**Kick-off: wind-up walking robot pencil sharpener**

Our gift-shop and stationery customers want a desk toy for children of six and over that earns its place in a school bag. It is a 1950s-style tin-look robot in plastic that sharpens a pencil and then walks on the energy from the turning. It has no batteries. Plan for 200,000 a year.

**Use**
- Pencils: hexagonal, 6.8 to 7.2 mm across flats with rounded corners up to 8 mm, and round 8 mm. Standard 22° point.
- A full charge takes no more than 12 turns of the pencil and gives at least 250 mm of walking on a smooth table, without falling over.
- Children will go on sharpening when it is fully charged, and will turn the pencil the wrong way. Neither may harm it.
- It must also wind without a pencil.
- Shavings stay inside, away from the mechanism, until the child empties them. The child should see when it is full.
- The pencil hole is hidden when not in use.
- The arms can be posed, and each hand holds a 6 g pencil in any pose.

**Limits**
- Standing with arms down: 115 mm high, 70 mm wide and 55 mm deep at most, to suit the display pocket.
- 60 g at most, including anything loose in the pack.
- A 20 N push on the pencil, and a 30 N push down on the top edge of one shoulder.
- EN 71-1. A finger must not reach the cutting edge.

**Making it**
We are a toy moulding house with hand-assembly benches. We have no paint line, so the look can't depend on paint. Our assemblers are quick but are not clockmakers: nothing may need adjusting after it is put together.

Ex-works cost is to be 1.60 euros or less, packed, for a shelf price near 10 euros.

The designer's answer:

## What the pencil must pay for

The robot weighs about 0.5 N. If a crank lifts it 1.3 mm at each step, the peak lifting torque is 0.5 × 1.3 = 0.65 N mm. That is little, so a small spring will do. The hard parts are fitting a sharpener, a spring motor and two legs into a narrow body, and surviving a child who keeps turning.

## A pencil line longer than the chest is deep

The pencil enters the chest, passes a ring that takes off its rotation, and ends in a fixed sharpener. Ring and sharpener run from 15.5 mm ahead of the shells' seam to 20.7 mm behind it, 36.2 mm in all. The torso is only 31.8 mm deep inside, so the back gets a hump 4.5 mm proud.

An upright pencil through the head would avoid the hump, but shavings would then fall on the gears. With the pencil level and the blade on top, the shavings leave through the chest's roof into the hollow head. The blade's tray is walled all round, and its rim stops 0.04 mm under the roof. A clear lid shows the level. Two doors hide the port.

## Where the motion turns the corner

The pencil turns about a fore-and-aft axis and the legs need a crosswise one.

| Choice | Taken | Rejected, and why |
|---|---|---|
| Right angle | Crown gear between ring and motor | After the spring: it would carry the drive to the legs, and its loaded friction would come out of the walk; here it only idles then |
| Overload | Ring's fingers slip on the pencil | Slipping spring end: no help when the pencil is turned backward |
| Balance | Feet with bars that overlap | Swaying from foot to foot: the body must move over 5 mm sideways each step |
| Pace | Rocking anchor with a bob | Friction brake: needs setting, and stalls as the spring weakens |
| Small gear axles | Moulded with the gear | Steel pins: four more pieces and presses, against the cost aim |

The train is ring 24 to idler 24, crown 18 to pinion 12, and 12 to winding gear 30. The arbor makes 0.6 turn per pencil turn.

## Spring and pace

The motor is a box 11.8 mm thick, 19.3 deep and 27.9 high, which leaves room for a leg on each side. Its strip, 0.15 × 3.5 mm, is meant to give 18 N mm at 6.3 turns, still to be measured. Its stress is then 6 × 18 / (3.5 × 0.15²) = 1,370 MPa, under the roughly 2,000 that hard spring steel bears once; its life in windings has to be tested. Winding takes 6.3 / 0.6 = 10.5 pencil turns.

A pawl slips in the great wheel's saw teeth during winding and drives it on release. The great wheel turns the crank 4:1. Two governor gears run a star wheel 18 times as fast as the crank, and the anchor checks it. I expect 50 to 60 crank turns a minute. Above about 70 the robot would probably rock over backward, so the bob is long.

| Axis | Needs | Has |
|---|---|---|
| Ring, full wind | 18 × 0.6 = 10.8 N mm, about 17 with friction | Fingers slip at 20 to 40 (estimate) |
| Crank | 0.65 N mm peak lift, plus friction | 18 / 4 = 4.5 N mm fully wound, before friction |
| Shoulder | 0.059 N × 35 mm = 2.1 N mm, plus the arm | Detent of 20 to 40 (estimate) |

## Legs that stand on one foot

Each leg hangs on an eccentric of 1.3 mm throw, and a slot slides on a boss 12.6 mm above the crank. The sole is 40.9 mm below the eccentric, so it strokes 2 × 1.3 × (40.9 + 12.6) / 12.6 = 11 mm and lifts 2.6 mm.

Two bars on each foot reach 4.2 mm past the middle plane, so one foot carries the robot. One 6 g pencil, gripped at its middle, moves the weight sideways by 6 × 25.5 / 55 = 2.8 mm, still inside. The bars are 1.3 mm thick, and the lifted pair passes over the standing pair.

## Pieces

With no paint line, colour comes from the plastic and decoration is relief.

| Pieces | Material | Process and what it asks |
|---|---|---|
| Shells, doors, arms, legs, key, pupils, ring collar | ABS | Injection moulded; 1.3 to 1.4 mm shell walls, 0.9 mm ribs, draft; window edges lean 3° where mould halves meet |
| Sharpener body | ABS | Injection moulded, cone on a slide; screw pilot drilled square to the slanted seat |
| Lid | Clear PS | Injection moulded; a stout 2 mm hinge bar, so the ABS clip springs and the brittle lid does not |
| Drive ring, gears, pawl, eccentrics, anchor, motor case and partition | Acetal (POM) | Injection moulded; slides well and springs |
| Arbor, crankshaft, transfer shaft | Steel C10C | Cold-headed wire; collars set the places of pawl, crank gear and transfer pinion, while winding gear and eccentrics bottom on the shafts' ends |
| Mainspring | Spring steel | Coiled strip, a hook at each end |
| Blade | Tool steel O1 | Stamped, hardened, ground |

Bought parts are four 2 × 8 screws for the body and one 2 × 5 for the blade. There are no cables or hoses.

## Assembly without adjusting

1. Build the motor upward from the spring case: spring, partition, arbor with pawl, gears, crankshaft. Deep bearings in the partition hold the spindles upright while the second case half snaps on.
2. Add the legs, the eccentrics and the winding gear. A flat at each end of the crankshaft sets the eccentrics half a turn apart.
3. Lay the front shell face down with pupils and doors fitted. Drop in idler, ring with collar, transfer shaft, motor, sharpener and arms.
4. Close with the rear shell, which already carries the lid, and drive four screws.

The same four screws open it for service; the blade has its own.

## Check against the brief

| Target | Verdict |
|---|---|
| 115 × 70 × 55 mm | Met: 103.7 × 60.2 × about 44 |
| 60 g | Met: 51.6 g with key, estimated; 8.4 g is left for the changes still to come |
| Pencils, 22° point | Met in size: port 9.0, ring mouth 8.6, sharpener entry 8.1 mm; cone 11° a side |
| 12 turns | Likely missed: 10.5 at a stretch, but every change of grip lets some run back, at 55 / 60 / 4 / 0.6 = 0.38 turn a second. Twenty changes of 0.3 s cost 2.3 turns, and slipping back half a saw tooth at each costs 20 / 48 / 0.6 = 0.7 more with 24 teeth, which makes 13.5; 12 teeth would make it 14.2 |
| 250 mm without falling | To be tested. 25 crank turns × 2 strokes × 11 mm = 550 mm without slip or rocking; I expect about 300 |
| Overwinding, wrong turn | To be tested: depends on the fingers' slip torque |
| Winding without a pencil | To be tested: a key with a 6.8 mm hexagon fits the fingers, which must hold it to full wind |
| Shavings contained and visible | Visible through the lid; containment to be tested |
| Hidden port | Met: the shut doors, 23.7 mm high, cover the port's 10.6 mm rim |
| 6 g in each hand | Missed with the arm down or straight up: a pencil gripped at its middle lies crosswise and strikes the hip or the lid. With the arm forward it clears, but two pencils need the arms at different angles; the detent is to be tested. The hand's 7.3 mm bore is drawn for hexagonal pencils; a fit for round 8 mm ones has to be worked out. The hands must turn on the forearms, so that a pencil can be laid clear of the body; that costs two more pieces, and the angles have to be worked out |
| 20 N on the pencil | To be tested at the blade's screw, which the cone's wedging loads. The shells hold: the upper two body screws share 20 × 21.9 / 26.2 = 16.7 N, or 0.2 MPa on 6.8 mm of thread each; the hump's wall as a strip 8 mm high sees 20 × 8 / 8 over 15.7 × 1.3² / 6, or 4.5 MPa, against about 40 for ABS |
| 30 N on one shoulder | Missed |
| EN 71-1, finger and edge | To be tested: a guard rib stands beside the blade slot, but an open lid lets a finger into the head, and the opening in the chest's roof is 13.1 mm wide. A fixed bar in the rear shell, its tip held in a notch of the front one, halves it along the pencil. A fingertip 8 mm across dips 1.4 mm into the gaps of 6.1 mm, and the edge lies 4.4 mm down. The bar has to be tested with a finger probe and for jammed shavings. The port needs the probe too: the edge starts 15.6 mm behind its mouth, past the ring's springy fingers. The rest of EN 71-1, first the brittle lid's drop test, is also untested |
| No paint, no adjusting | Met: colour is in the plastic; collars, flats and shaft ends set the pressed pieces |
| 1.60 euros | Not costed: pieces, assembly and packing have to be priced at 200,000 a year before release. Moulded axles, plain bearings and unpainted relief serve it |

The shoulder push is the main weakness. The body rests on the motor through one rib that reaches about 10 mm from the back wall. Alone it would see 30 × 10 / (11.8 × 1.1² / 6) = about 125 MPa, some three times what ABS bears, so four webs tie it to the back wall. They leave 1.4 mm bare at its tip, which sees 30 × 1.4 / (11.8 × 0.9² / 6) = 26 MPa if its whole width bears. But a push 16 mm off the middle gathers at one edge, which has to be worked out and stiffened. The outer two webs stand 6.0 - 5.3 = 0.7 mm from the ribs beside the motor, too close for the mould's steel, and have to move inward until 1.5 mm is free. The standing leg is still too thin beside its eye. It needs more width and thickness there, worked out for 30 N and for the 2.3 mm between the motor and the eccentric's flange, in which it moves.

Nothing but the hand holds the spring, so the robot starts whenever the child lets go to take a new grip. A stop on the star wheel, which the child releases to start the walk, must hold it. Its catch and release have to be worked out. Full wind would then take 10.5 + 0.7 = 11.2 turns with changes of grip, too near 12 to count as met before a trial, and the held train has to be tested against wrong turning. The model below still lacks this stop, the turning hands with their fit for round pencils, the stronger leg, the stiffer rib edge and the room beside the outer webs. Its release waits for all five, and for the door's hazard below to be settled.

One trade-off remains: thin round pencils wind it only partly. A door forced past its stop pops out of its clip, which saves the hinge but leaves a loose part. That hazard is unsettled: the door must be held captive, or the buyer asked about a small-parts warning.

design.py (build123d, millimetres) builds the pieces and their assembly, and ends with product, the parts list, where each made piece names the folder of its shop programs. Its other words: bodies: what moves as one, the first standing still; joins: how the copies of a body hold; joints: a tree, each at 0 in the pose drawn; flexible: thin and springy; stops: copies that meet at the end of a range; loops: pins that close a linkage; couples: gears, screws, belts and cables; followers: pushed along until they touch; plucks: bent aside at the tip; springs: their two ends; order: each copy with the way it comes from, and how far; show: about six seconds of the product at work; along: threaded on before the wire is fixed; beside: lies by the product; pushed: stays until it is moved on; limbs: a latch, tab or flap that bends as part of its piece; yearly: how many are made in a year; spec: the ratings, loads, sizes and flows of such a product; drives: what moves each axis; tools: tool points with their payload. Part 1 of 2:

FILE: design.py
"""Wind-up walking robot with a pencil sharpener in its chest. It faces -Y; its own left is +X; the shells meet at Y = 0."""
from functools import cache
from math import acos, atan2, cos, degrees, pi, radians, sin, sqrt, tan

from build123d import *


# ---- Moulding and fits
WALL = 1.3
RIB = 0.9
DRAFT = 1.0
RIB_DRAFT = 0.55
RIB_ROOM = 1.5  # between a rib and the wall beside it, for the mould's steel
SHUT_OFF = 3.0  # lean of the edges of windows, where the mould's halves shut on each other
INNER_R, ROOT_R = WALL / 2, 0.3  # between walls, and at the roots of ribs
PLAY = 0.2  # running fits, on the diameter
PIVOT_PLAY = 0.1  # in the motor and the doors' clips, whose small holes are moulded within 0.03
GRIP = 0.08  # press fits on the shafts, on the diameter
GATE_SEAT_D, GATE_SEAT_DEEP = 1.1, 0.12  # a pin gate's scar lies in this dimple
GATE_ROOM = 0.55  # between a gated face and the wall that it runs past

# ---- Body: half width, bottom, top
HIP = (16.5, 30.5, 36.2)
WAIST = (14.7, 35.0, 41.0)
TORSO = (18.3, 39.7, 74.2)
NECK = (13.4, 73.0, 77.0)
HEAD = (14.8, 76.0, 97.3)
CHEST, BACK = 17.0, 17.5  # depths from the seam
CHEST_WALL = 1.4
HIP_DEEP, WAIST_DEEP = 15.5, 13.4
HIP_FLAT = 12.4  # half width between the chamfered corners
NOSE, NECK_NOSE, FACE_ANGLE = 16.6, 14.9, 15
HEAD_BACK, NECK_BACK = 16.8, 15.4
BROW = 10.7  # the head is open behind this
EDGE_R = 0.7
EAR_Z, EAR_TIP = 86.8, 20.9
EYE_X, EYE_Z, EYE_D, EYE_HIGH = 6.8, 88.5, 10.4, 1.0
PUPIL_D, PUPIL_HIGH, PEG_D, PEG_LONG = 6.3, 1.1, 2.4, 3.0  # the pupils are buttons, pegged through the face and cemented
MOUTH_HALF, LIPS = 10.0, ((76.2, 77.4), (79.1, 80.9))
BUTTON_X, BUTTON_Z, BUTTON_D = (7.0, 13.4), 43.4, 5.1
PANEL, PANEL_DEEP = (13.4, 49.6, 71.2), 0.4
COIL_X, COIL_Z, COIL_PITCH = (-10.2, -3.4, 3.4, 10.2), (53.8, 52.7, 53.8, 52.7), 2.0
NUB_PITCH = 5.4
PORT_Z, PORT_D, PORT_OUTER, PORT_HIGH = 65.7, 9.0, 10.6, 1.9  # passes a pencil of 8 across corners
HUMP = ((0, 51.5), (1.5, 52.6), (1.5, 58.5), (4.5, 62.5), (4.5, 70.5), (0, 72.5))  # proud of the back, height
HUMP_HALF = (14.0, 10.3)
LIP_WIDE, LIP_HIGH = 0.6, 0.9  # tongue at the seam

# ---- Body screws, 2 x 8 thread-forming
SCREWS = [(s * x, z) for x, z in ((13.5, 43.8), (12.6, 70.0)) for s in (-1, 1)]
SCREW_D, SCREW_LONG, PILOT_D, POST_D, WELL_D = 2.0, 8.0, 1.6, 4.0, 4.3
POST_END, WELL_FLOOR = 8.0, 1.2  # behind the seam

# ---- Doors and lid
BAR_D, CLIP_R, CLIP_BARB = 1.6, 1.85, 0.2  # hinge bars snap into clips
MOUTH_TILT, JAW = 25, 1.8  # a door that is forced past its stop pops out through its clip's mouth, unharmed
HINGE_X, HINGE_OUT, KNUCKLE_LONG = 15.9, 2.2, 7.5
DOOR_Z, DOOR_HIGH, DOOR_WALL, DOOR_GAP = 60.35, 23.7, 1.1, 0.3
DOOR_CROWN, DOOR_END, DOOR_EDGE_R = 4.4, 3.1, 1.0  # off the chest
DOOR_OPEN, SILL_X, DOOR_STEP, NOTCH_IN = 150, (-0.95, 0.15), 0.25, 1.2
# A bead on each side of the knuckle rides over a springy sill; shut, it stands a tenth into the sill's slope, which presses the door home
SILL_SPRING, SILL_THICK, SILL_SLOPE = (4.3, 11.0), 0.8, 40  # tip and root, from the door's middle
BEAD_D, BEAD_LONG, BEAD_OUT, BEAD_ANGLE = 0.9, 0.7, 1.0, 15
STOP_X, STOP_HIGH = (1.2, 2.15), 0.6  # pads at the chest's edge stop the open door
PORT_RELIEF = 0.35  # the door's top wall passes over the port
TAB_LONG, TAB_PROUD, LOBE_D, LOBE_DOWN = 3.0, 0.4, 4.6, 1.2  # a tab at each end of the free edge
DECOR_X, DECOR_PITCH, RELIEF = 8.3, 4.8, 0.4
LID_Y, LID_Z, LID_CLIP = 18.9, 78.6, 11.0
LID_BAR_D, LID_CLIP_R, LID_FOOT = 2.0, 2.0, 0.8  # a stout bar, so that the clip springs and the brittle lid does not; the lid's back ends just below it
LID_TOP, LID_WALL, LID_RIB = 103.7, 1.1, 0.45
LID_BASE, LID_CROWN = (14.1, -10.6, 17.9), (12.5, -8.7, 15.6)  # half width, front, rear
LID_BANDS = ((2.4, 5.3), (10.1, 15.0))
LID_LEAN, LID_RIDGE, THRESHOLD = 0.2, 0.2, 81.6  # the lid's back laps over the head's walls, and over a threshold at its hinge
# The lid's catch is long and tapered, so that it bends by under 0.5 per cent; it lets go at about 4 N
CATCH_HALF, CATCH_THICK, CATCH_DOWN = (6.5, 4.5), (1.2, 0.9), 14.5  # at root and tip
BARB_HALF, BARB_TIP, BARB_ANGLE, LEDGE = 1.55, 11.45, 27, 10.85
LID_OPEN = 165

# ---- Arms: places are (rearward, up) from the shoulder, with the hand straight below it
SHOULDER_Z = 64.3
JOURNAL_D, FLANGE_D, HUB_BORE = 12.4, 13.6, 10.4
FLANGE_X, COLLAR_X, DRUM_X, CAP_X = (14.9, 16.85), 18.5, (20.9, 28.4), 30.1
LEAF_X, LEAF_HALF, LEAF_TIP = (13.65, 14.75), 2.0, 4.0  # the nose of a leaf in the rear shell clicks into the flange's notches
NOTCHES, NOTCH_DEEP, NOTCH_HALF = 20, 0.55, 0.75
COLLAR_D, DRUM_D, CAP_D = 15.2, 17.4, 9.6
BAND_WIDE, BAND_STEP = 1.3, 0.2
ARM_X = (22.8, 27.6)
ELBOW, ELBOW_D = (8.2, -13.0), 10.4
CUFF, CUFF_D = (3.5, -23.9), 8.2
ARM_OUTLINE = ((-4.2, -5.5), (1.9, -15.6), (-2.0, -30.7), (3.6, -31.9), (9.9, -17.5), (12.0, -10.0), (6.8, -2.0))
ARM_POCKETS = ((ELBOW, 6.8), (CUFF, 5.0), ((1.6, -10.2), 2.8))  # cored from the inner side
REACH, HAND_D, HAND_X = 35.0, 9.8, (21.0, 30.0)
HAND_BORE, HAND_MOUTH, MOUTH_ANGLE, MOUTH_FLARE = 7.3, 6.5, -12, 15  # takes a hexagonal pencil of 6.8 to 7.2 across flats with under 20 N
FINGERTIP, HAND_STRETCH = 4.1, 1.8
ARM_POSE = {"left": 3, "right": -15}

# ---- Legs: places are (rearward, up) from the eccentric
LEG_LONG, THROW, GUIDE = 40.9, 1.3, 12.6  # each foot lifts 2.6 and swings 5.9 degrees each way
LEG_IN, SOLE_OUT, BOOT_OUT, SHIN_OUT = 5.2, 23.4, 19.3, 12.9
SOLE, SOLE_THICK = (-17.4, 14.0), 2.0
BOOT, BOOT_HIGH = (-13.9, 9.6), 10.2
SHIN_Y, SHIN_DEEP, SHIN_HIGH = -1.0, 10.2, 26.6
KNEE_HIGH, KNEE_D, KNEE_CAP_D = 19.0, 12.2, 6.6
TOE_BAR_WIDE, TOE_BAR_THICK, TOE_BAR_LONG = 1.6, 1.3, 9.4
THIGH_X, THIGH_HALF, THIGH_THICK = (6.0, 8.0), 4.5, 3.2  # thicker below the eye
THIGH_PLAY, HIP_SLOT_X, HIP_SLOT_HALF = 0.15, (5.55, 10.0), 8.2  # the standing leg leans on the hip's slot below and on a rib of the rear shell above
ECCENTRIC_D, ECCENTRIC_FLANGE, GUIDE_D = 6.0, 7.6, 2.8

# ---- Winding train, lightly greased on teeth and bearings
MODULE = 0.5
RING_TEETH, IDLER_TEETH, CROWN_TEETH, TRANSFER_TEETH, WINDING_TEETH = 24, 24, 18, 12, 30
RING_Y, RING_LONG, RING_HUB, RING_MOUTH, KEY_STOP = -15.5, 10.4, 10.3, 8.6, 2.0
# Six springy fingers grip a hexagonal pencil of 6.8 to 7.2 across flats and open for a round one of 8. Full wind takes 17 N mm;
# at 20 to 40, by the pencil's size, they click over its corners either way round, so sharpening goes on and the motor is spared
FINGERS, FINGER_IN, FINGER_THICK, FINGER_SLIT = 6, (4.05, 3.15), (1.2, 0.8), (1.0, 1.9)  # at root and tip
COLLAR_BORE, COLLAR_LONG = (10.8, 10.3), 8.05  # the loose collar stops the fingers, and takes the ring's thrust to the sharpener's face
SPUR = (1.1, 2.6)  # the teeth of ring and idler, from RING_Y
IDLER_POST, IDLER_HUB, IDLER_LONG, CROWN_R = 4.0, 5.9, 5.35, (4.0, 5.0)
MESH_PLAY = 0.05  # on the centres
TRANSFER_D, TRANSFER_LONG, TRANSFER_X, CRADLE_X = 1.5, 27.0, (9.0, 11.5), (12.2, 14.7)
WINDING_X, WINDING_HUB_X, WINDING_HUB = (9.5, 11.3), (8.3, 13.1), 4.6

# ---- Spring motor, lightly greased: places are (rearward, up) from the arbor
MOTOR_Y = 0.7
FINE, SHIFT, GOVERNOR_SHIFT = 0.3, 0.3, 0.4  # module, and the pinions' profile shifts
GREAT_TEETH, CRANK_PINION, CRANK_TEETH = 48, 12, 30
GOVERNOR_TEETH, PINION_TEETH, STAR_TEETH, RATCHET_TEETH = 21, 9, 6, 24
CASE, CASE_HALF, CASE_WALL, CASE_R = (-8.85, 10.45, -19.05, 8.85), 5.9, 0.9, 1.7
CASE_KNEE, CASE_DROP = -2.6, 1.5  # the top falls toward the front, under the ring's collar
PARTITION, BOSS_D, BOSS_END = (-1.2, -0.4), 2.9, -2.8  # deep bearings stand the spindles upright until the case is shut
CASE_PIN_D, CASE_PIN_LONG = 1.5, 3.8
PIN_PLAY, PIN_ROOM = 0.05, 0.35  # where a pin locates, and where it only takes up the scatter of its place
LUG_Y, LUG_TOP, LUG_HIGH, LUG_BARB = -3.0, 4.2, 1.3, 0.6  # two snap lugs hold the case shut
ARBOR_D, ARBOR_X, CRANK_D, CRANK_LONG, PIVOT_D, SHANK_D = 2.0, (-5.8, 12.2), 1.5, 16.6, 1.2, 2.0
STOP_PROUD, STOP_LONG = 0.5, 0.5  # each shaft has a headed collar, up to which its wheel is pressed
FLAT, FLAT_LONG = 0.3, 2.2  # one on each end of the crankshaft; they set the eccentrics half a turn apart
LAYERS = ((-0.15, 0.95), (1.2, 2.2), (2.5, 3.5), (3.8, 4.7))  # star, second and first governor wheel, crank wheel
PINION_ROOM = 0.5  # the second governor pinion ends so far short of the crank wheel, whose teeth pass over its own
SHOULDERS, HUB_D, HUB_END = (-0.3, 4.9), 5.4, 4.4
THRUST_WALL, THRUST_PLAY = 0.55, 0.1  # great wheel and crank gear run against rings of the gear case, inside their gates
GATE_R, GATE_TRACK = 2.3, 1.6  # the crank gear's gates pass over a shallow track in the case
CHAMBER_D, CLAW_D, CLAW_TIP_D, CLAW_LEAD = 15.8, 5.0, 3.4, 1.0
WALL_GAPS = (2.5, 3.4)  # in the chamber's wall, for the crankshaft and for the anchor's bearing
STRIP, STRIP_WIDE, HOOK_R, COIL_GAIN, HALF_TURNS = 0.15, 3.5, 0.7, 0.12, 38
NOSE_ANGLE, OUTER_HOOK, SPRING_TAILS = 22, 170, (0.25, 0.5)  # the spring's outer end is hooked round a nose of the chamber's wall
RATCHET_R, PAWL_THICK, PAWL_TOP = (5.4, 5.85), 0.8, 1.2
PAWL_R, PAWL_ANGLES = 5.25, (22, 85, 110)  # knee, root and back of the horn; under load the arms lean on the saw teeth
STAR_R, STAR_LAND = (1.95, 3.0), 5  # the flanks push each pallet at least 38 degrees off the anchor's pivot
PALLET_R, PALLET_D, ANCHOR_OFF, ANCHOR_ANGLE = 3.17, 0.9, 4.3, 81
BOB_LONG, BOB_WIDE, BOB_TURN = 9.5, 2.6, 14  # its inertia holds the crank to about 50 turns a minute; above 70 the robot would rock over

# ---- Sharpener: lengths from its entry face
SHARPENER_Y, SHARPENER_HALF, SHARPENER_LOW, DUST_GAP = -4.7, 7.85, -5.5, 0.04  # the tray's rim follows the chest's roof and the hump
ENTRY_D, ENTRY_LONG, CONE_ANGLE, TIP_D = 8.1, 2.5, 11, 1.2  # standard 8 mm pencil, 22 degree point
BLADE_LONG, BLADE_WIDE, BLADE_THICK, BEVEL = 23.0, 6.3, 0.6, 22
BLADE_START, BLADE_EDGE, BLADE_HOLE, CUT_DEEP = 1.35, 0.0, 4.0, 0.15  # the edge lies over the pencil's axis, so the flat clears the wood
BLADE_SCREW_LONG, PILOT_DEEP = 5.0, 5.0
SLOT, GUARD_HIGH = (-3.0, 1.9), 2.2  # a rib beside the slot keeps a finger off the edge
CHUTE_HALF, SHARPENER_END = 8.2, 1.2

# ---- Key
KEY_HEX, KEY_TIP, KEY_D, KEY_BORE = 6.8, 4.9, 8.4, 3.8  # the hexagon of a thin pencil
KEY_TAPER, KEY_DRIVE, KEY_SHANK, KEY_BOW = 4.5, 11.0, 41.0, 44.0  # from the tip
LOOP_OFF, LOOP_D, LOOP_HOLE, LOOP_THICK = 7.6, 15.8, 5.4, 3.4
KEY_AT, KEY_HEADING = (27.3, -49.2), 38.5


def polar(r, angle, about=(0, 0)):
    return about[0] + r * cos(radians(angle)), about[1] + r * sin(radians(angle))


def centres(module, *teeth):
    return module * sum(teeth) / 2


# ---- What follows from the sizes
CRANK_Z = LEG_LONG + THROW
CRANK = (0, -centres(FINE, GREAT_TEETH, CRANK_PINION))
ARBOR_Z = CRANK_Z - CRANK[1]
GUIDE_AT = (0, CRANK[1] + GUIDE)
TRAIN_ANGLES = (248, 0, 42)
FIRST = polar(centres(FINE, CRANK_TEETH, PINION_TEETH), TRAIN_ANGLES[0], CRANK)
SECOND = polar(centres(FINE, GOVERNOR_TEETH, PINION_TEETH), TRAIN_ANGLES[1], FIRST)
STAR = polar(centres(FINE, GOVERNOR_TEETH, PINION_TEETH), TRAIN_ANGLES[2], SECOND)
ANCHOR = polar(ANCHOR_OFF, ANCHOR_ANGLE, STAR)
CASE_PINS = [(x, y) for x, drop in ((CASE[0] + CASE_R, 0.75 * CASE_DROP), (CASE[1] - CASE_R, 0)) for y in (CASE[2] + CASE_R, CASE[3] - CASE_R - drop)]
CROWN_PITCH = SPUR[1] + 1.45 * MODULE
TRANSFER_Y = RING_Y + CROWN_PITCH + centres(MODULE, TRANSFER_TEETH)
IDLER_Z = ARBOR_Z + sqrt((centres(MODULE, TRANSFER_TEETH, WINDING_TEETH) + MESH_PLAY) ** 2 - (MOTOR_Y - TRANSFER_Y) ** 2)
IDLER_X = sqrt((centres(MODULE, RING_TEETH, IDLER_TEETH) + MESH_PLAY) ** 2 - (PORT_Z - IDLER_Z) ** 2)
PALM_X = sum(HAND_X) / 2
SILL_TOP = -DOOR_EDGE_R - 0.05  # from the hinge
ROOF = TORSO[2] - WALL
FLOOR = TORSO[1] + WALL
MOTOR_TOP = ARBOR_Z + CASE[3]
BARB_SEAT = LUG_TOP + 0.05
CHEEK_LOW = MOTOR_TOP + 1.5
SHARPENER_LONG = BACK + HUMP[3][0] - WALL - DUST_GAP - SHARPENER_Y
CONE_SLOPE = tan(radians(CONE_ANGLE))
SEAT = Pos(BLADE_EDGE, BLADE_START, ENTRY_D / 2 + (ENTRY_LONG - BLADE_START) * CONE_SLOPE - CUT_DEEP) * Rot(-CONE_ANGLE, 0, 0)
FIRST_COIL = CLAW_D / 2 + STRIP
LAST_COIL = CHAMBER_D / 2 - STRIP / 2 - 0.02
SPRING_X = (CASE_WALL - CASE_HALF + PARTITION[0]) / 2
SPRING_START = (FIRST_COIL - HOOK_R - SPRING_TAILS[0], HOOK_R)
# Bends of the part-wound mainspring from the claw outward, clockwise: inner hook, coils, the lap on the wall and the outer hook.
SPRING_BENDS = [(90, HOOK_R), *((180, FIRST_COIL + k * COIL_GAIN) for k in range(HALF_TURNS)),
                (180, (FIRST_COIL + HALF_TURNS * COIL_GAIN + LAST_COIL) / 2), (180 - NOSE_ANGLE, LAST_COIL), (-OUTER_HOOK, HOOK_R)]
NOSE_D = 2 * HOOK_R - STRIP - 0.04  # of both hooks' seats
# Pin gates: their distance from the axis, the face that they lie on, and their number
GATES = {"Drive ring": ((RING_MOUTH + RING_HUB) / 4, 0, 3), "Idler gear": ((IDLER_POST + PLAY + IDLER_HUB) / 4, IDLER_LONG, 3),
         "Great wheel": (GATE_R, HUB_END, 3), "Crank gear": (GATE_R, LAYERS[3][1], 3), "Pawl": (CLAW_D / 2 + 1, PAWL_TOP, 2)}


# ---- Sketches and drafted features
def outline(points):
    face = Face(Wire.make_polygon([(x, y, 0) for x, y in points]))
    return face if face.normal_at().Z > 0 else -face


def rect(x0, x1, y0, y1, r=0):
    face = outline([(x0, y0), (x1, y0), (x1, y1), (x0, y1)])
    return face.fillet_2d(r, face.vertices()) if r else face


def disc(d, at=(0, 0)):
    return Face(Wire.make_circle(d / 2, Plane((*at, 0))))


def prism(sketch, z0, z1, draft=0):
    """The sketch, true at z0 and extruded to z1; it narrows on the way by the draft."""
    solids = []
    for face in sketch.faces():
        solid = Solid.extrude(Pos(0, 0, z0) * face, (0, 0, z1 - z0))
        if draft:
            sides = [f for f in solid.faces() if f.bounding_box().size.Z > abs(z1 - z0) / 2]
            solid = solid.draft(sides, Plane((0, 0, z0), z_dir=(0, 0, z1 - z0)), draft)
        solids.append(solid)
    return solids[0] if len(solids) == 1 else Compound(solids)


def along_x(sketch, x0, x1):
    """A sketch in (y, z), extruded along X."""
    return Plane.YZ.location * prism(sketch, x0, x1)


def along_y(sketch, y0, y1):
    """A sketch in (x, z), extruded along Y."""
    return Plane.XZ.location * prism(sketch, -y1, -y0)


def turned(points, axis=Axis.Z):
    """A profile of (radius, length), revolved about X, Y or Z."""
    spots = {"X": lambda r, s: (s, r, 0), "Y": lambda r, s: (r, s, 0), "Z": lambda r, s: (r, 0, s)}["XYZ"[list(axis.direction).index(1)]]
    return Solid.revolve(Face(Wire.make_polygon([spots(*p) for p in points])), 360, axis)


def both_sides(solid):
    return [solid, solid.mirror(Plane.YZ)]


def cut(shapes):
    add(shapes, mode=Mode.SUBTRACT)


def level(shape, z):
    return shape.edges().filter_by(lambda e: abs(e.bounding_box().min.Z - z) < 1e-3 and e.bounding_box().size.Z < 1e-3)


def bore(d, z0, z1, at=(0, 0), lead=0.2):
    """A hole with a lead-in at z0."""
    way = 1 if z1 > z0 else -1
    return Pos(*at) * turned([(0, z0), (d / 2 + lead, z0), (d / 2, z0 + way * lead), (d / 2, z1), (0, z1)])


def pin(d, z0, z1, at=(0, 0), lead=0.2):
    """A pin with a lead-in at z1."""
    way = 1 if z1 > z0 else -1
    return Pos(*at) * turned([(0, z0), (d / 2, z0), (d / 2, z1 - way * lead), (d / 2 - lead, z1), (0, z1)])


def gate_spots(name):
    r, z, count = GATES[name]
    return [(*polar(r, 90 + 360 * k / count), z) for k in range(count)]


def gate_seats(name):
    return [prism(disc(GATE_SEAT_D, (x, y)), z - GATE_SEAT_DEEP, z + GATE_SEAT_DEEP) for x, y, z in gate_spots(name)]


def gear(module, teeth, shift=0.0):
    """Long involute teeth of 20 degrees, which keep contact with the pivots' play taken up; one tooth points along +X."""
    pitch = module * teeth / 2
    base, root = pitch * cos(radians(20)), pitch + module * (shift - 1.35)
    tip = pitch + module * (shift + (1.15 if teeth > 12 else 1 if teeth > 9 else 0.9))
    involute = lambda r: tan(acos(base / r)) - acos(base / r)
    half = lambda r: degrees((pi / 2 + 2 * shift * tan(radians(20)) - 0.1) / teeth + involute(pitch) - involute(max(r, base)))
    foot = max(base, root)
    flank = (foot, (2 * foot + tip) / 3, tip)
    edges = []
    for k in range(teeth):
        mid = 360 * k / teeth
        rising = [polar(r, mid - half(r)) for r in flank]
        falling = [polar(r, mid + half(r)) for r in flank[::-1]]
        edges += [Edge.make_three_point_arc(*rising), Edge.make_line(rising[-1], falling[0]), Edge.make_three_point_arc(*falling)]
        gap = [polar(r, a) for r, a in ((foot, mid + half(foot)), (root, mid + half(foot)), (root, mid + 360 / teeth - half(foot)), (foot, mid + 360 / teeth - half(foot)))]
        edges += [Edge.make_line(a, b) for a, b in zip(gap, gap[1:]) if a != b]
    return Face(Wire(edges))


def meshed(phase, teeth, toward, other):
    """The turn of the gear that lies toward this angle from one turned by phase."""
    return toward + 180 + 180 / other - (phase - toward) * teeth / other


# ---- Shells: X across, Y is the height, Z runs from the seam outward
def pointed(nose):
    """All that lies behind the face's two planes."""
    cheek = nose - 20 * tan(radians(FACE_ANGLE))
    return along_y(outline([(-20, -1), (20, -1), (20, cheek), (0, nose), (-20, cheek)]), 60, 110)


def chamfered(deep, flat):
    return along_y(outline([(-flat - deep - 1, -1), (flat + deep + 1, -1), (flat, deep), (-flat, deep)]), 20, 50)


def storey(half, low, high, deep, plan=None, r=0):
    solid = prism(rect(-half, half, low, high), 0, deep + (1 if plan else 0), DRAFT)
    solid = (solid & plan).solid() if plan else solid
    return solid.fillet(r, solid.edges() - level(solid, 0)) if r else solid


def hump_side(wall):
    return [(y + (wall if k < 3 else -wall) * 0.5, BACK + z - wall) for k, (z, y) in enumerate(HUMP)]


def hump(wall=0.0):
    side = hump_side(wall)
    side = [(side[0][0], BACK - 2), *side, (side[-1][0], BACK - 2)]
    (base, top), high = (h - 0.5 * wall for h in HUMP_HALF), HUMP[3][0]
    half = [(base, BACK - 2), (base, BACK - wall), (top - 0.8, BACK + high + 1 - wall)]
    solid = (along_x(outline(side), -20, 20) & along_y(outline(half + [(-x, z) for x, z in half[::-1]]), 40, 80)).solid()
    return solid.fillet(INNER_R if wall else EDGE_R, [e for e in solid.edges() if e.bounding_box().max.Z > BACK + 0.5])


def ear(wall=0.0):
    steps = [(6.5, 14.0), (6.4, 15.9), (6.1, 16.5), (4.9, 16.6), (4.3, 20.3), (3.8, EAR_TIP - 0.1), (0, EAR_TIP)]
    hollow = [(5.2, 13.0), (5.1, 15.3), (3.8, 15.5), (3.2, EAR_TIP - wall - 0.1), (0, EAR_TIP - wall)]
    profile = hollow if wall else steps
    return (Pos(0, EAR_Z) * turned([(0, profile[0][1]), *profile], Axis.X)) & prism(rect(0, 30, 70, 100), 0, 10)


@cache
def shell_skin(front):
    with BuildPart() as skin:
        add(storey(*TORSO, CHEST if front else BACK, r=EDGE_R))
        add(storey(*HEAD, NOSE, pointed(NOSE), EDGE_R) if front else storey(*HEAD, HEAD_BACK, r=EDGE_R))
        add(storey(*NECK, NECK_NOSE, pointed(NECK_NOSE)) if front else storey(*NECK, NECK_BACK))
        add(storey(*WAIST, WAIST_DEEP, chamfered(WAIST_DEEP, HIP_FLAT - 0.4)))
        add(storey(*HIP, HIP_DEEP, chamfered(HIP_DEEP, HIP_FLAT), EDGE_R))
        add(both_sides(ear()))
        if not front:
            add(hump())
    return skin.part


def shell_windows(front):
    """The head's opening and the slots for the legs, which narrow away from the seam."""
    deep, half = BROW if front else HEAD_BACK + 1, HEAD[0] - WALL
    top = prism(rect(-half, half, HEAD[2] - 3, HEAD[2] + deep * tan(radians(SHUT_OFF))), 0, deep, SHUT_OFF)
    return [top, *both_sides(prism(rect(*HIP_SLOT_X, HIP[1] - 0.5, HIP[1] + 3), 0, HIP_SLOT_HALF, SHUT_OFF))]


def shoulder_bearings():
    return both_sides(along_x(disc(JOURNAL_D + PLAY, (SHOULDER_Z, 0)), FLANGE_X[1] - 0.5, TORSO[0] + 1))


def shell_room(front):
    """The hollow of a half shell, with its openings at the seam."""
    inside = lambda s: (s[0] - WALL, s[1] + WALL, s[2] - WALL)
    with BuildPart() as room:
        add(storey(*inside(TORSO), CHEST - CHEST_WALL if front else BACK - WALL, r=INNER_R))
        add(storey(*inside(HIP), HIP_DEEP - WALL, chamfered(HIP_DEEP - WALL, HIP_FLAT - 0.5), INNER_R))
        add(storey(WAIST[0] - WALL, HIP[2] - 2, FLOOR + 1, WAIST_DEEP - WALL, chamfered(WAIST_DEEP - WALL, HIP_FLAT - 0.9)))
        neck, head = (NECK[0] - WALL, TORSO[2], HEAD[1] + 3), inside(HEAD)
        if front:
            add([storey(*neck, NECK_NOSE, pointed(NECK_NOSE - WALL), INNER_R), storey(*head, NOSE, pointed(NOSE - WALL), INNER_R)])
        else:
            add([storey(*neck, NECK_BACK - WALL, r=INNER_R), storey(*head, HEAD_BACK - WALL, r=INNER_R), hump(WALL)])
            add(storey(head[0], THRESHOLD - 0.3, head[2], HEAD_BACK + 2, r=INNER_R))
        add(both_sides(ear(WALL)))
        # Way for the shavings through the roof of the chest
        add(storey(SHARPENER_HALF - WALL, ROOF - 1, TORSO[2] + 1, -SHARPENER_Y - WALL if front else NECK_BACK - WALL))
        add(shell_windows(front) + shoulder_bearings())
    return room.part


def rib(x0, x1, y0, y1, tip, root=23):
    return prism(rect(x0, x1, y0, y1), tip, root, -RIB_DRAFT)


def seam_step(grow):
    """The tongue along the side walls, or with grow its rebate."""
    runs = [(TORSO[0], FLOOR + 0.4, SHOULDER_Z - FLANGE_D / 2 - 0.6), (HIP[0], HIP[1] + WALL + 0.3, HIP[2] - WALL - 0.3),
            (HEAD[0], EAR_Z + 6, HEAD[2] - 0.8)]
    return [rect(s * (x - WALL - 2 * grow), s * (x - WALL + LIP_WIDE + grow), y0 - grow, y1 + grow) for x, y0, y1 in runs for s in (-1, 1)]


def dummy_spring(x, low):
    """A valve rod with four coils and two seats, in half relief."""
    top = PORT_Z - 2.6
    rings = [PANEL[1] + 1.0, *(low + k * COIL_PITCH for k in range(4)), top - 0.7]
    profile = [(0, PANEL[1] + 0.3), (0.8, PANEL[1] + 0.3)]
    for y in rings:
        profile += [(0.8, y - 0.55), (1.75, y - 0.4), (1.75, y + 0.4), (0.8, y + 0.55)]
    rod = turned([*profile, (0.8, top + 0.6), (0, top + 0.6)], Axis.Y)
    return Pos(x, 0, CHEST - PANEL_DEEP) * (rod & prism(rect(-2, 2, 40, 70), 0, 2))


def knuckle_mouth():
    """The seat of the left door's bar, about the hinge; its mouth leans toward the chest's middle."""
    return disc(BAR_D + PIVOT_PLAY) + Rot(0, 0, MOUTH_TILT) * rect(-BAR_D / 2, BAR_D / 2 - CLIP_BARB, 0, 3)


def at_hinge(sketch, half=KNUCKLE_LONG / 2):
    return along_y(Pos(HINGE_X, CHEST + HINGE_OUT) * sketch, DOOR_Z - half, DOOR_Z + half)


def hinge_windows():
    """The hooks and the springy sills are cored from behind, through the chest."""
    r, deep = (BAR_D + PIVOT_PLAY) / 2, HINGE_OUT + 2
    hook = at_hinge(outline([(-1, 0), (-1, -deep), (r + 0.04, -deep), (r, 0)]) + (knuckle_mouth() & rect(-1, 2, 0, CLIP_R)), KNUCKLE_LONG)
    tip = Pos(HINGE_X, DOOR_Z) * rect(-0.25, 2, -KNUCKLE_LONG / 2, KNUCKLE_LONG / 2)
    hook &= prism(tip, CHEST + HINGE_OUT + CLIP_R, CHEST + HINGE_OUT - deep, -SHUT_OFF)
    under = rect(SILL_X[0] - 0.1, SILL_X[1] + 0.1, -deep, SILL_TOP - SILL_THICK)
    sills = at_hinge(under, SILL_SPRING[1]) - at_hinge(under, KNUCKLE_LONG / 2)
    return [side for window in (hook, *sills.solids()) for side in both_sides(window)]


@cache
def make_front_shell():
    inner = CHEST - CHEST_WALL
    motor_front, cross_rib = -(MOTOR_Y + CASE[0]), FLOOR + RIB_ROOM
    with BuildPart() as room:
        add(shell_room(True))
        # Notch for the tip of the rear shell's bar over the blade; the sharpener's front wall closes it below
        add(prism(rect(-RIB / 2 - 0.2, RIB / 2 + 0.2, ROOF - 0.5, TORSO[2] + 0.5), 0, -SHARPENER_Y - 0.05, RIB_DRAFT))
        # Cheeks of the chute, with the sharpener's front stops
        cut(both_sides(rib(CHUTE_HALF, CHUTE_HALF + RIB, CHEEK_LOW, ROOF + 0.5, 0, CHEST)))
        cut(both_sides(rib(centres(MODULE, RING_TEETH) + 1, CHUTE_HALF + 0.5, PORT_Z - 3, PORT_Z - 1.8, -SHARPENER_Y + 0.05, CHEST)))
        # Cradle of the motor
        cut(both_sides(rib(CASE_HALF + 0.1, CASE_HALF + 0.1 + RIB, FLOOR - 4, FLOOR + 5, motor_front - 1.2, CHEST)))
        cut(rib(-CASE_HALF - 0.5, CASE_HALF + 0.5, cross_rib, cross_rib + RIB, motor_front + 0.05, CHEST))
        cut(rib(-RIB / 2, RIB / 2, HIP[1] + 0.5, cross_rib + 0.5, motor_front + 0.05, CHEST))
        cut(rib(-2 * BARB_HALF, 2 * BARB_HALF, HEAD[2] - CATCH_DOWN, HEAD[2] - CATCH_DOWN + WALL, LEDGE, NOSE))  # ledge for the lid's catch
        # Cradles of the transfer shaft, which the rear shell caps
        cradle = rib(*CRADLE_X, IDLER_Z - 1.9, IDLER_Z + 1.9, -TRANSFER_Y - TRANSFER_D / 2, CHEST)
        slot = disc(TRANSFER_D + PLAY, (IDLER_Z, -TRANSFER_Y)) + outline([(IDLER_Z + s * (TRANSFER_D + PLAY) / 2 * f, -TRANSFER_Y - z) for s, f, z in ((-1, 1, 0), (1, 1, 0), (1, 1.2, 2), (-1, 1.2, 2))])
        cut(both_sides(cradle - along_x(slot, 0, TRANSFER_LONG / 2 + 0.15)))
        # Bearing of the drive ring, and the idler's post
        bearing = disc(RING_HUB + PLAY + 2, (0, PORT_Z)) + rect(-4.5, 4.5, PORT_Z, ROOF + 0.5)
        cut(prism(bearing - disc(RING_HUB + PLAY, (0, PORT_Z)), -RING_Y - SPUR[0] + 0.1, CHEST))
        post_end = -RING_Y - IDLER_LONG + 0.1
        cut(prism(disc(IDLER_POST - 0.1, (IDLER_X, IDLER_Z)), post_end, CHEST, -RIB_DRAFT) - prism(disc(2, (IDLER_X, IDLER_Z)), post_end, inner, RIB_DRAFT))
        for x, y in SCREWS:  # ties of the screw posts
            cut(rib(x - 0.6, x + 0.6, *((y, ROOF + 0.5) if y > SHOULDER_Z else (FLOOR - 0.5, y)), 0.5, CHEST))
    with BuildPart() as shell:
        add(shell_skin(True))
        cut(room.part)
        cut([prism(face, 0, LIP_HIGH + 0.15) for face in seam_step(0.08)])
        for at in SCREWS:
            add(prism(disc(POST_D, at), -POST_END, inner + 0.5, -RIB_DRAFT))
            cut([prism(disc(PILOT_D + 0.05, at), -POST_END, SCREW_LONG - POST_END, RIB_DRAFT), bore(PILOT_D - 0.2, -POST_END, 1 - POST_END, at, 0.45)])
        # Face
        face = pointed(NOSE - 0.5)
        for s in (-1, 1):
            eye = (prism(disc(EYE_D, (s * EYE_X, EYE_Z)), 10, 20) & pointed(NOSE + EYE_HIGH)).solid()
            add(eye.fillet(0.3, eye.faces().sort_by(Axis.Z)[-1].edges()) - face)
            cut(prism(disc(PEG_D + 0.1, (s * EYE_X, EYE_Z)), 10, 20))
        for (y0, y1), high in ((LIPS[0], 1.0), (LIPS[1], 1.0), ((LIPS[0][1], LIPS[1][0]), 0.25)):
            add((prism(rect(-MOUTH_HALF, MOUTH_HALF, y0, y1), 10, 20) & pointed(NOSE + high)) - pointed(NOSE - 0.9))
        # Chest: sunk panel with manifold, dummy springs and the pencil port
        floor = CHEST - PANEL_DEEP
        cut(prism(rect(-PANEL[0], PANEL[0], *PANEL[1:], 1), floor, CHEST + 1))
        manifold = along_x(disc(5.8, (PORT_Z, floor - 1.3)), -13, 13)
        add(manifold & along_y(outline([(-12.6, floor), (12.6, floor), (10, floor + 2), (-10, floor + 2)]), 55, 75))
        add([dummy_spring(x, low) for x, low in zip(COIL_X, COIL_Z)])
        add(pin(PORT_OUTER, floor - 0.2, CHEST + PORT_HIGH, (0, PORT_Z), 0.25))
        cut(bore(PORT_D, CHEST + PORT_HIGH, inner - 0.1, (0, PORT_Z)))
        cut(pin(RING_HUB + PLAY, inner, GATE_ROOM - RING_Y, (0, PORT_Z), 0.15))  # room for the drive ring's gates
        for at in [(s * x, BUTTON_Z) for x in BUTTON_X for s in (-1, 1)]:
            add(pin(BUTTON_D, CHEST - 0.2, CHEST + 0.55, at))
            cut(bore(3.2, CHEST + 0.55, CHEST + 0.2, at, 0.15))
        add(prism(rect(-2.9, 2.9, BUTTON_Z - 1.1, BUTTON_Z + 2.1), CHEST, CHEST + RELIEF, 10))
        add([prism(rect(x - 1.2, x + 1.2, HIP[2] - 0.6, HIP[2] + 0.3), WAIST_DEEP - 0.3, HIP_DEEP - 0.6) for x in (-NUB_PITCH, 0, NUB_PITCH)])
        # Door hinges: two springy sills bear on the door's beads; between them a springy hook and a short jaw hold its bar
        (inboard, outboard), foot = SILL_X, -HINGE_OUT - 0.2
        sill = outline([(inboard, foot), (outboard, foot), (outboard, SILL_TOP - 0.3 * tan(radians(SILL_SLOPE))), (outboard - 0.3, SILL_TOP), (inboard, SILL_TOP)])
        add(both_sides(at_hinge(sill, DOOR_HIGH / 2) - at_hinge(sill, SILL_SPRING[0])))
        pad = rect(*STOP_X, -HINGE_OUT - 1.2, STOP_HIGH - HINGE_OUT)
        add(both_sides(at_hinge(pad, KNUCKLE_LONG - 0.5) - at_hinge(pad)))
        hook = (disc(2 * JAW) & rect(-0.3, 2, 0, 2)) + outline([(-JAW - 0.03, -HINGE_OUT - 0.8), (JAW + 0.03, -HINGE_OUT - 0.8), (JAW, 0), (-JAW, 0)])
        sides = prism(rect(10, 20, DOOR_Z - KNUCKLE_LONG / 2, DOOR_Z + KNUCKLE_LONG / 2), CHEST - 0.8, CHEST + 5, RIB_DRAFT)
        add(both_sides(at_hinge(hook) & sides))
        cut(both_sides(at_hinge(knuckle_mouth())) + hinge_windows())
    return shell.part


def screw_well(at):
    return prism(disc(WELL_D, at), POST_END + WELL_FLOOR, BACK + 6, -RIB_DRAFT)


def rib_roots(low, high):
    """The fillets of a rib that joins the side wall and the back, beside the hump."""
    torso = storey(TORSO[0] - WALL, FLOOR, ROOF, BACK - WALL)
    bays = [(torso & prism(rect(0, TORSO[0], *span), 0, BACK, RIB_DRAFT)).solid() for span in ((FLOOR, low), (high, ROOF))]
    corner = prism(rect(HUMP_HALF[0] - WALL / 2, TORSO[0] - 0.8, low - WALL, high + WALL), 0, BACK - 0.8)
    return corner.cut(*(bay.fillet(INNER_R, bay.edges() - level(bay, 0)) for bay in bays))


def lid_clip_mouth():
    front, rear = -LID_BAR_D / 2, LID_BAR_D / 2 - CLIP_BARB
    mouth = outline([(0, front), (1.1, front), (2.2, front - 0.6), (2.2, rear + 0.6), (1.1, rear), (0, rear)])
    return Pos(LID_Z, LID_Y) * (disc(LID_BAR_D + PLAY) + mouth)


@cache
def make_rear_shell():
    motor_rear, ledge, thighs_end = MOTOR_Y + CASE[1], PORT_Z + SHARPENER_LOW - 0.13, 8.3
    guide_low, guide_tip = ARBOR_Z + WINDING_HUB / 2 + 0.4, MOTOR_Y - THIGH_HALF - 0.4
    cap_tip, cap = TRANSFER_Y + (TRANSFER_D + PLAY) / 2, (IDLER_Z - WALL / 2, IDLER_Z + WALL / 2)
    with BuildPart() as room:
        add(shell_room(False))
        # Cheeks of the chute, which run down outside the thighs and guide them
        cheeks = both_sides(rib(CHUTE_HALF, CHUTE_HALF + RIB, guide_low, ROOF + 0.5, 0))
        # Cradle of the motor, with ledges for the sharpener
        above = rib(-CASE_HALF, CASE_HALF, MOTOR_TOP + 0.1, MOTOR_TOP + 0.1 + RIB, thighs_end)
        behind = [rib(-CASE_HALF - 0.5, CASE_HALF + 0.5, y, y + RIB, motor_rear + 0.05) for y in (FLOOR + 3, ARBOR_Z + 4)]
        cut([*cheeks, above, *behind])
        fillet(room.edges(Select.NEW) - level(room.part, 0), ROOT_R)
        cut(both_sides(rib(CASE_HALF + 0.1, CASE_HALF + 0.1 + RIB, FLOOR + 1, ledge - 0.4, thighs_end)))
        for x in (1.3, 4.4):  # webs of the rib above the motor, which bears a push on the shoulders; they run on into the sharpener's hollow
            cut(both_sides(rib(x, x + RIB, MOTOR_TOP + 0.5, PORT_Z - 3.1, thighs_end + 1.4)))
            cut(both_sides(rib(x, x + RIB, ARBOR_Z + 4.4, MOTOR_TOP + 0.5, motor_rear + 0.4)))
        cut(rib(-RIB / 2, RIB / 2, ROOF + 0.1, NECK[2], 0))  # a bar halves the shavings' way and keeps a finger off the blade
        cut(both_sides(rib(CASE_HALF + 0.1, CHUTE_HALF + 0.5, ledge - RIB, ledge, thighs_end)))
        cut(both_sides(rib(CRADLE_X[0], TORSO[0] - 0.8, *cap, 0)))
        cut(both_sides(rib_roots(*cap)))
        # Leaves of the shoulder detents
        leaf = rect(*LEAF_X, SHOULDER_Z - LEAF_HALF, SHOULDER_Z + LEAF_HALF)
        nose = outline([(FLANGE_X[0] + x - 0.12, SHOULDER_Z + y) for x, y in ((-0.3, -NOTCH_HALF - 0.3), (NOTCH_DEEP, -0.1), (NOTCH_DEEP, 0.1), (-0.3, NOTCH_HALF + 0.3))])
        cut(both_sides(prism(leaf + nose, LEAF_TIP, BACK - WALL + 0.2, -RIB_DRAFT)))
        for x, y in SCREWS:  # screw wells, run into the nearest walls
            across_to, up_to = (CHUTE_HALF + 0.5, ROOF + 0.5) if y > SHOULDER_Z else (TORSO[0] - 0.8, FLOOR - 0.5)
            corner = rect(x, x / abs(x) * across_to, y, up_to)
            cut(prism(disc(WELL_D + 2 * RIB, (x, y)), POST_END - 0.7, 23, -RIB_DRAFT))
            cut(prism(corner, POST_END - 0.7, 23, -RIB_DRAFT))
    with BuildPart() as shell:
        add(shell_skin(False))
        cut(room.part)
        add([prism(face, 0, -LIP_HIGH) for face in seam_step(0)])
        # The thighs' guides and the caps of the transfer shaft's cradles reach over the seam
        guide = outline([(CHUTE_HALF + x, z) for x, z in ((0, 0), (RIB, 0), (RIB - 0.05, guide_tip), (0.4, guide_tip), (0.04, guide_tip + 0.8))])
        add(both_sides(along_y(guide, 50, 70) & prism(rect(0, 12, guide_low, CHEEK_LOW - 0.3), 0, guide_tip, RIB_DRAFT)))
        add(both_sides(prism(rect(CRADLE_X[0], TORSO[0] - WALL - 1, *cap), 0, cap_tip, RIB_DRAFT)))
        add(prism(rect(-RIB / 2, RIB / 2, ROOF + 0.1, NECK[2]), 0, SHARPENER_Y + 0.2, RIB_DRAFT))  # the bar over the blade ends in the front shell's notch
        for at in SCREWS:
            cut([screw_well(at), bore(POST_D + PLAY, POST_END - 0.7, POST_END, at), prism(disc(SCREW_D + 0.2, at), POST_END, POST_END + 2)])
        # Label field and three plaques
        cut(prism(rect(-11, 11, HUMP[1][1] + 0.7, HUMP[2][1] - 0.6), BACK + HUMP[1][0] - 0.2, BACK + 2))
        for plaque in (rect(-9.1, -5.5, 42, 48.5), rect(-3.2, 3.2, 44.3, 47.8), rect(5.5, 9.1, 42, 48.5)):
            add(prism(plaque, BACK, BACK + RELIEF, 10))
        # Clip for the lid's bar, open upward
        clip = disc(2 * LID_CLIP_R, (LID_Z, LID_Y)) + rect(LID_Z - LID_CLIP_R, LID_Z + LID_CLIP_R - 0.5, HEAD_BACK - 1, LID_Y)
        add(along_x(clip - lid_clip_mouth(), -LID_CLIP / 2, LID_CLIP / 2))
    return shell.part


@cache
def make_pupil():
    slab = Rot(0, FACE_ANGLE, 0) * prism(disc(12), 0, PUPIL_HIGH * cos(radians(FACE_ANGLE)))
    with BuildPart() as pupil:
        add(prism(disc(PUPIL_D), -3, 3) & slab)
        fillet(pupil.faces().filter_by(GeomType.PLANE).sort_by(Axis.Z)[-1].edges(), 0.45)
        add(pin(PEG_D, 0.5, -PEG_LONG, lead=0.3))
    return pupil.part


# ---- Doors: the hinge runs along Y at X = 0; Z is the height off the chest
def door_bulge(lift=0.0):
    rise = DOOR_CROWN - DOOR_END
    radius = ((DOOR_HIGH / 2) ** 2 + rise ** 2) / (2 * rise)
    return along_x(disc(2 * (radius + lift), (0, DOOR_CROWN - radius)), -20, 5)


def door_body():
    return prism(rect(DOOR_GAP / 2 - HINGE_X, DOOR_EDGE_R, -DOOR_HIGH / 2, DOOR_HIGH / 2), 0.05, 6, RIB_DRAFT) & door_bulge()


def door_hollow():
    """The back is open at the free edge."""
    half = DOOR_HIGH / 2 - DOOR_WALL
    return prism(rect(-20, -DOOR_EDGE_R, -half, half), 0, 6) & door_bulge(-DOOR_WALL)


def door_notch():
    return prism(rect(-NOTCH_IN, 2, -KNUCKLE_LONG / 2 - 0.1, KNUCKLE_LONG / 2 + 0.1), -1, 6)


@cache
def plain_door():
    half, mid, edge = DOOR_HIGH / 2, DECOR_X - HINGE_X, DOOR_GAP / 2 - HINGE_X
    with BuildPart() as door:
        add(door_body())
        fillet(door.faces().filter_by(GeomType.CYLINDER)[0].edges(), 0.35)
        add([prism(rect(edge, edge + TAB_LONG, s * (half - 0.5), s * (half + TAB_PROUD)), 0.05, 6, RIB_DRAFT) & door_bulge(-0.35) for s in (-1, 1)])
        cut(door_hollow())
        wall = half - DOOR_WALL + PORT_RELIEF
        cut(along_x(outline([(wall - 1, 0), (wall + 0.2, 0), (wall, 0.5), (wall - 0.02, PORT_HIGH + 0.1), (wall - 1, PORT_HIGH + 0.5)]), -20, edge + TAB_LONG - 0.6))
        # The outer edge is a barrel about the hinge, stepped below the face so that it clears the sills
        cut(along_y(rect(-DOOR_EDGE_R - 0.1, 2, -1, HINGE_OUT) + rect(DOOR_STEP, 2, 0, 6) - disc(2 * DOOR_EDGE_R - 0.06, (0, HINGE_OUT)), -half - 1, half + 1))
        cut([door_notch(), along_y(disc(2 * JAW + 0.3, (0, HINGE_OUT)), -KNUCKLE_LONG / 2 - 0.1, KNUCKLE_LONG / 2 + 0.1)])
        add(along_y(disc(BAR_D, (0, HINGE_OUT)), -KNUCKLE_LONG / 2 - 0.5, KNUCKLE_LONG / 2 + 0.5))
        bead = disc(BEAD_D, polar(BEAD_OUT, BEAD_ANGLE - 90, (0, HINGE_OUT)))
        add([along_y(bead, *sorted((s * SILL_SPRING[0], s * (SILL_SPRING[0] + BEAD_LONG)))) for s in (-1, 1)])
        cut(along_y(disc(18, (mid, -7.8)), half - 2, half + 1))  # for a fingernail
        # Three bars, a triangle, two dots and a framed display
        reliefs = [rect(mid + k * DECOR_PITCH - 1.85, mid + k * DECOR_PITCH + 1.85, 4.1, 10.1, 0.3) for k in (-1, 0, 1)]
        reliefs += [outline([(mid - 2.7, 2.6), (mid, -2.0), (mid + 2.7, 2.6)]), *(disc(1.7, (mid + s * DECOR_PITCH, 0)) for s in (-1, 1))]
        reliefs += [rect(mid - 6.6, mid + 6.6, -10.0, -KNUCKLE_LONG / 2 - 0.2 + 0.8) - rect(mid - 5.7, mid + 5.7, -9.1, -4.05)]
        add([(prism(face, 1, 6) & door_bulge(RELIEF)) - door_bulge(-0.2) - door_notch() for face in reliefs])
    return door.part


@cache
def make_left_door():
    edge, skin = DOOR_GAP / 2 - HINGE_X + 0.05, DOOR_CROWN - DOOR_WALL
    with BuildPart() as door:
        add(plain_door())
        # A lobe with a dimple, behind the free edge
        add(along_x(disc(LOBE_D, (0, skin - LOBE_DOWN + LOBE_D / 2)) & rect(-3, 3, 0, skin + 0.2), edge, edge + DOOR_WALL))
        cut(Pos(edge, 0, skin - 0.2) * turned([(0, -0.2), (0.6, -0.2), (0.6, 0), (0, 0.2)], Axis.X))
    return door.part


@cache
def make_right_door():
    with BuildPart() as door:
        add(plain_door().mirror(Plane.YZ))
    return door.part


# ---- Lid: as it stands on the robot, with the head's rim at Z = 0
def lid_cap(lift=0.0, flank=0.0):
    """The chamfered cap; lift moves its top, front and back, and flank its sides."""
    high = LID_TOP - LID_RIB - HEAD[2]
    (half, front, rear), (top_half, top_front, top_rear) = LID_BASE, LID_CROWN
    side = outline([(front - lift, 0), (rear + min(lift, 0), 0), (top_rear + lift, high + lift), (top_front - lift, high + lift)])
    end = outline([(-half - flank, 0), (half + flank, 0), (top_half + flank - 0.25, high + 1), (0.25 - top_half - flank, high + 1)])
    return along_x(side, -20, 20) & along_y(end, -20, 25)

def catch_face():
    """The front of the catch's middle from the side, down to its barb's tip: (rearward, up)."""
    face = LID_BASE[1] - 0.15
    under = lambda y: (y, -CATCH_DOWN - 0.03 + (y + LEDGE) * tan(radians(BARB_ANGLE)))
    return [(LID_BASE[1], 0), under(face), under(-BARB_TIP)]


def barb_room():
    """The catch's middle strip, which widens upward from the barb to the gap between the bands."""
    low = catch_face()[-1][1]
    spread = [(BARB_HALF + (z - low) * tan(radians(SHUT_OFF)), z) for z in (low - 2, 0)]
    return along_y(outline(spread + [(-x, z) for x, z in spread[::-1]]), -20, 0)


@cache
def make_lid():
    bar, rear = (LID_Y, LID_Z - HEAD[2]), LID_BASE[2]
    foot = bar[1] - LID_FOOT
    with BuildPart() as lid:
        add(lid_cap())
        add([lid_cap(LID_RIB) & prism(rect(s * x0, s * x1, -20, 25), 0, 8, DRAFT) for x0, x1 in LID_BANDS for s in (-1, 1)])
        room = lid_cap(-LID_WALL, -LID_WALL).solid()
        cut(room.fillet(LID_WALL / 2, room.edges() - level(room, 0)))
        # The back of the head, with two lugs and the hinge bar
        back = outline([(rear - LID_WALL, 0), (rear, 0), (rear + LID_LEAN, foot), (rear + LID_LEAN - LID_WALL, foot)])
        half, slant = LID_BASE[0], degrees(atan2(LID_WALL + LID_LEAN, -foot))
        add(along_x(back, -half - 1, half + 1))
        # A slight ridge runs slantwise down each edge of the back, for the mould to part on
        ridge = outline([(half - 2 * LID_RIDGE, -2 * LID_WALL), (half + 2, -2 * LID_WALL), (half + 2, 2 * LID_WALL), (half - 2 * LID_RIDGE, 2 * LID_WALL), (half, 0)])
        trim = Pos(0, rear - LID_WALL) * Rot(slant, 0, 0) * prism(ridge, 2, foot - 1)
        cut(both_sides(trim & prism(rect(0, 20, rear - LID_WALL, 25), 2, foot)))
        cut(prism(rect(-LID_CLIP / 2 - 0.15, LID_CLIP / 2 + 0.15, 15, 20), foot - 1, bar[1] + LID_CLIP_R + 0.15))
        lug = disc(LID_BAR_D, bar) + outline([(rear - 0.6, foot), (LID_Y, foot), (LID_Y + LID_BAR_D / 2, bar[1]), (rear - 0.6, bar[1] + 3.5)])
        add(both_sides(along_x(lug, LID_CLIP / 2 + 0.15, LID_CLIP / 2 + 1.6)))
        add(along_x(disc(LID_BAR_D, bar), -LID_CLIP / 2 - 0.5, LID_CLIP / 2 + 0.5))
        # A springy catch, ramped both ways, hooks under a ledge behind the face
        root, knee, tip = catch_face()
        end, middle = tip[1] - 1.4, root[0] + CATCH_THICK[0] / 2
        taper = lambda at, half: outline([(at - half[0], 0), (at - half[1], end), (at + half[1], end), (at + half[0], 0)])
        add(along_x(taper(middle, [t / 2 for t in CATCH_THICK]), -10, 10) & along_y(taper(0, CATCH_HALF), -15, 0))
        add(along_x(outline([root, knee, tip, (tip[0], tip[1] - 0.2), (middle - CATCH_THICK[1] / 2, end), (middle, end), (middle, 0)]), -10, 10) & barb_room())
    return lid.part


# ---- Limbs and motor: X rearward, Y up, Z toward the robot's left, from its middle
@cache
def make_left_arm():
    (inner, outer), hand, lean = ARM_X, (0, -REACH), tan(radians(1.5))
    with BuildPart() as arm:
        # Shoulder drum with its band, cap, collar, journal and flange
        r, band = DRUM_D / 2, DRUM_X[0] + BAND_WIDE
        add(turned([(0, DRUM_X[0]), (r - BAND_STEP - BAND_WIDE * lean, DRUM_X[0]), (r - BAND_STEP, band - BAND_STEP), (r - (inner - band) * lean, band), (r, inner),
                    (r - (DRUM_X[1] - inner) * 2 * lean, DRUM_X[1]), (0, DRUM_X[1])]))
        fillet(level(arm.part, DRUM_X[1]), 1.0)
        fillet(level(arm.part, DRUM_X[0]), 0.5)
        add(turned([(0, FLANGE_X[0]), (FLANGE_D / 2 - 0.1, FLANGE_X[0]), (FLANGE_D / 2, FLANGE_X[1]), (JOURNAL_D / 2, FLANGE_X[1]),
                    (JOURNAL_D / 2, COLLAR_X), (COLLAR_D / 2 - 0.1, COLLAR_X), (COLLAR_D / 2, DRUM_X[0]), (0, DRUM_X[0])]))
        notch = along_x(outline([(y, FLANGE_X[0] + z) for y, z in ((-NOTCH_HALF, 0), (NOTCH_HALF, 0), (0.1, NOTCH_DEEP), (-0.1, NOTCH_DEEP))]), HUB_BORE / 2 - 0.5, FLANGE_D)
        cut([notch.rotate(Axis.Z, 360 * k / NOTCHES - ARM_POSE["left"]) for k in range(NOTCHES)])
        # Upper arm, elbow and forearm
        bar = prism(outline(ARM_OUTLINE), inner, outer, DRAFT)
        add(bar.fillet(0.5, level(bar, outer)))
        for at, d in ((ELBOW, ELBOW_D), (CUFF, CUFF_D)):
            joint = prism(disc(d, at), inner, outer + 0.15, DRAFT)
            add(joint.fillet(0.5, level(joint, outer + 0.15)))
        for at, d, top in (((0, 0), CAP_D, CAP_X), (ELBOW, 6.6, outer + 1.2), (CUFF, 4.6, outer + 1.1)):
            cap = prism(disc(d + 0.3, at), outer - 0.5, top, 5)
            add(cap.fillet(0.45, level(cap, top)))
        # Hand: a barrel with a seam round its middle and a flared mouth, its fingertips rounded
        r, grip, pinch = HAND_D / 2, HAND_BORE / 2, HAND_MOUTH / 2
        oval = disc(HAND_D) + disc(HAND_D, (0, -HAND_STRETCH)) + rect(-r, r, -HAND_STRETCH, 0)
        palm = prism(oval, PALM_X, HAND_X[0], 1.5) + prism(oval, PALM_X, HAND_X[1], 1.5)
        palm = palm.solid().fillet(0.5, level(palm, HAND_X[0]) + level(palm, HAND_X[1]))
        tips = rect(-FINGERTIP, r + 4, HAND_X[0] - 0.1, HAND_X[1] + 0.1)
        palm &= along_x(tips.fillet_2d(3.4, tips.vertices().group_by(Axis.X)[0]), -6, 6)
        place = Pos(*hand) * Rot(0, 0, MOUTH_ANGLE)
        add(place * palm)
        lip = (pinch, -sqrt(grip ** 2 - pinch ** 2) - 0.3)
        jaw = [(pinch, 0), lip, polar(5, MOUTH_FLARE - 90, lip)]
        for end, way in zip(HAND_X, (-1, 1)):
            cut(place * prism(outline(jaw + [(-x, y) for x, y in jaw[::-1]]), PALM_X, end + way, -RIB_DRAFT))
            cut(place * turned([(0, PALM_X), (grip, PALM_X), (grip + 0.04, end - way), (grip + 0.4, end), (0, end)]))
        # Cored from the inner side
        cut(prism(disc(HUB_BORE), FLANGE_X[0], DRUM_X[1] - 1.4, RIB_DRAFT))
        cut([prism(disc(d, at), inner, outer - 1.2, DRAFT) for at, d in ARM_POCKETS])
    return arm.part


@cache
def make_right_arm():
    with BuildPart() as arm:
        add(make_left_arm().mirror(Plane.XY))
    return arm.part


def boot(wall=0.0):
    """Boot and shin, or with wall their hollow, which is open below and on the inner side."""
    sole = -LEG_LONG
    shoe = prism(rect(*BOOT, sole - 2 if wall else sole + 1, sole + BOOT_HIGH - wall), LEG_IN, BOOT_OUT - wall, DRAFT)
    if wall:
        shoe = (shoe & prism(rect(BOOT[0] + wall, BOOT[1] - wall, sole - 1, sole + 2 * BOOT_HIGH), LEG_IN, BOOT_OUT, SHUT_OFF)).solid()
    shoe = shoe.fillet(5 - wall, shoe.faces().sort_by(Axis.Z)[-1].edges().sort_by(Axis.X)[::3])
    shoe = shoe.fillet(3 - wall, [e for e in shoe.faces().sort_by(Axis.Y)[-1].edges() if e.bounding_box().max.Z > LEG_IN + 1])
    half = SHIN_DEEP / 2 - wall
    shin = prism(rect(SHIN_Y - half, SHIN_Y + half, sole + BOOT_HIGH - 2, sole + SHIN_HIGH - wall, 1.4 - 0.4 * wall), LEG_IN, SHIN_OUT - wall, DRAFT)
    knee = prism(disc(KNEE_D - 2 * wall, (SHIN_Y, sole + KNEE_HIGH)), LEG_IN, SHIN_OUT - wall, DRAFT)
    shin, knee = (s.fillet(INNER_R if wall else 0.5, level(s, SHIN_OUT - wall)) for s in (shin, knee))
    return shoe + shin + knee


def thigh():
    top, eye = GUIDE + THROW + 2.5, THIGH_HALF
    plate = outline([(SHIN_Y - 3.8, SHIN_HIGH - LEG_LONG - 0.6), (SHIN_Y + 4.4, SHIN_HIGH - LEG_LONG - 0.6), (eye, -3), (eye, top), (-eye, top), (-eye, -3)])
    return plate.fillet_2d(eye - 0.6, plate.vertices().group_by(Axis.Y)[-1])
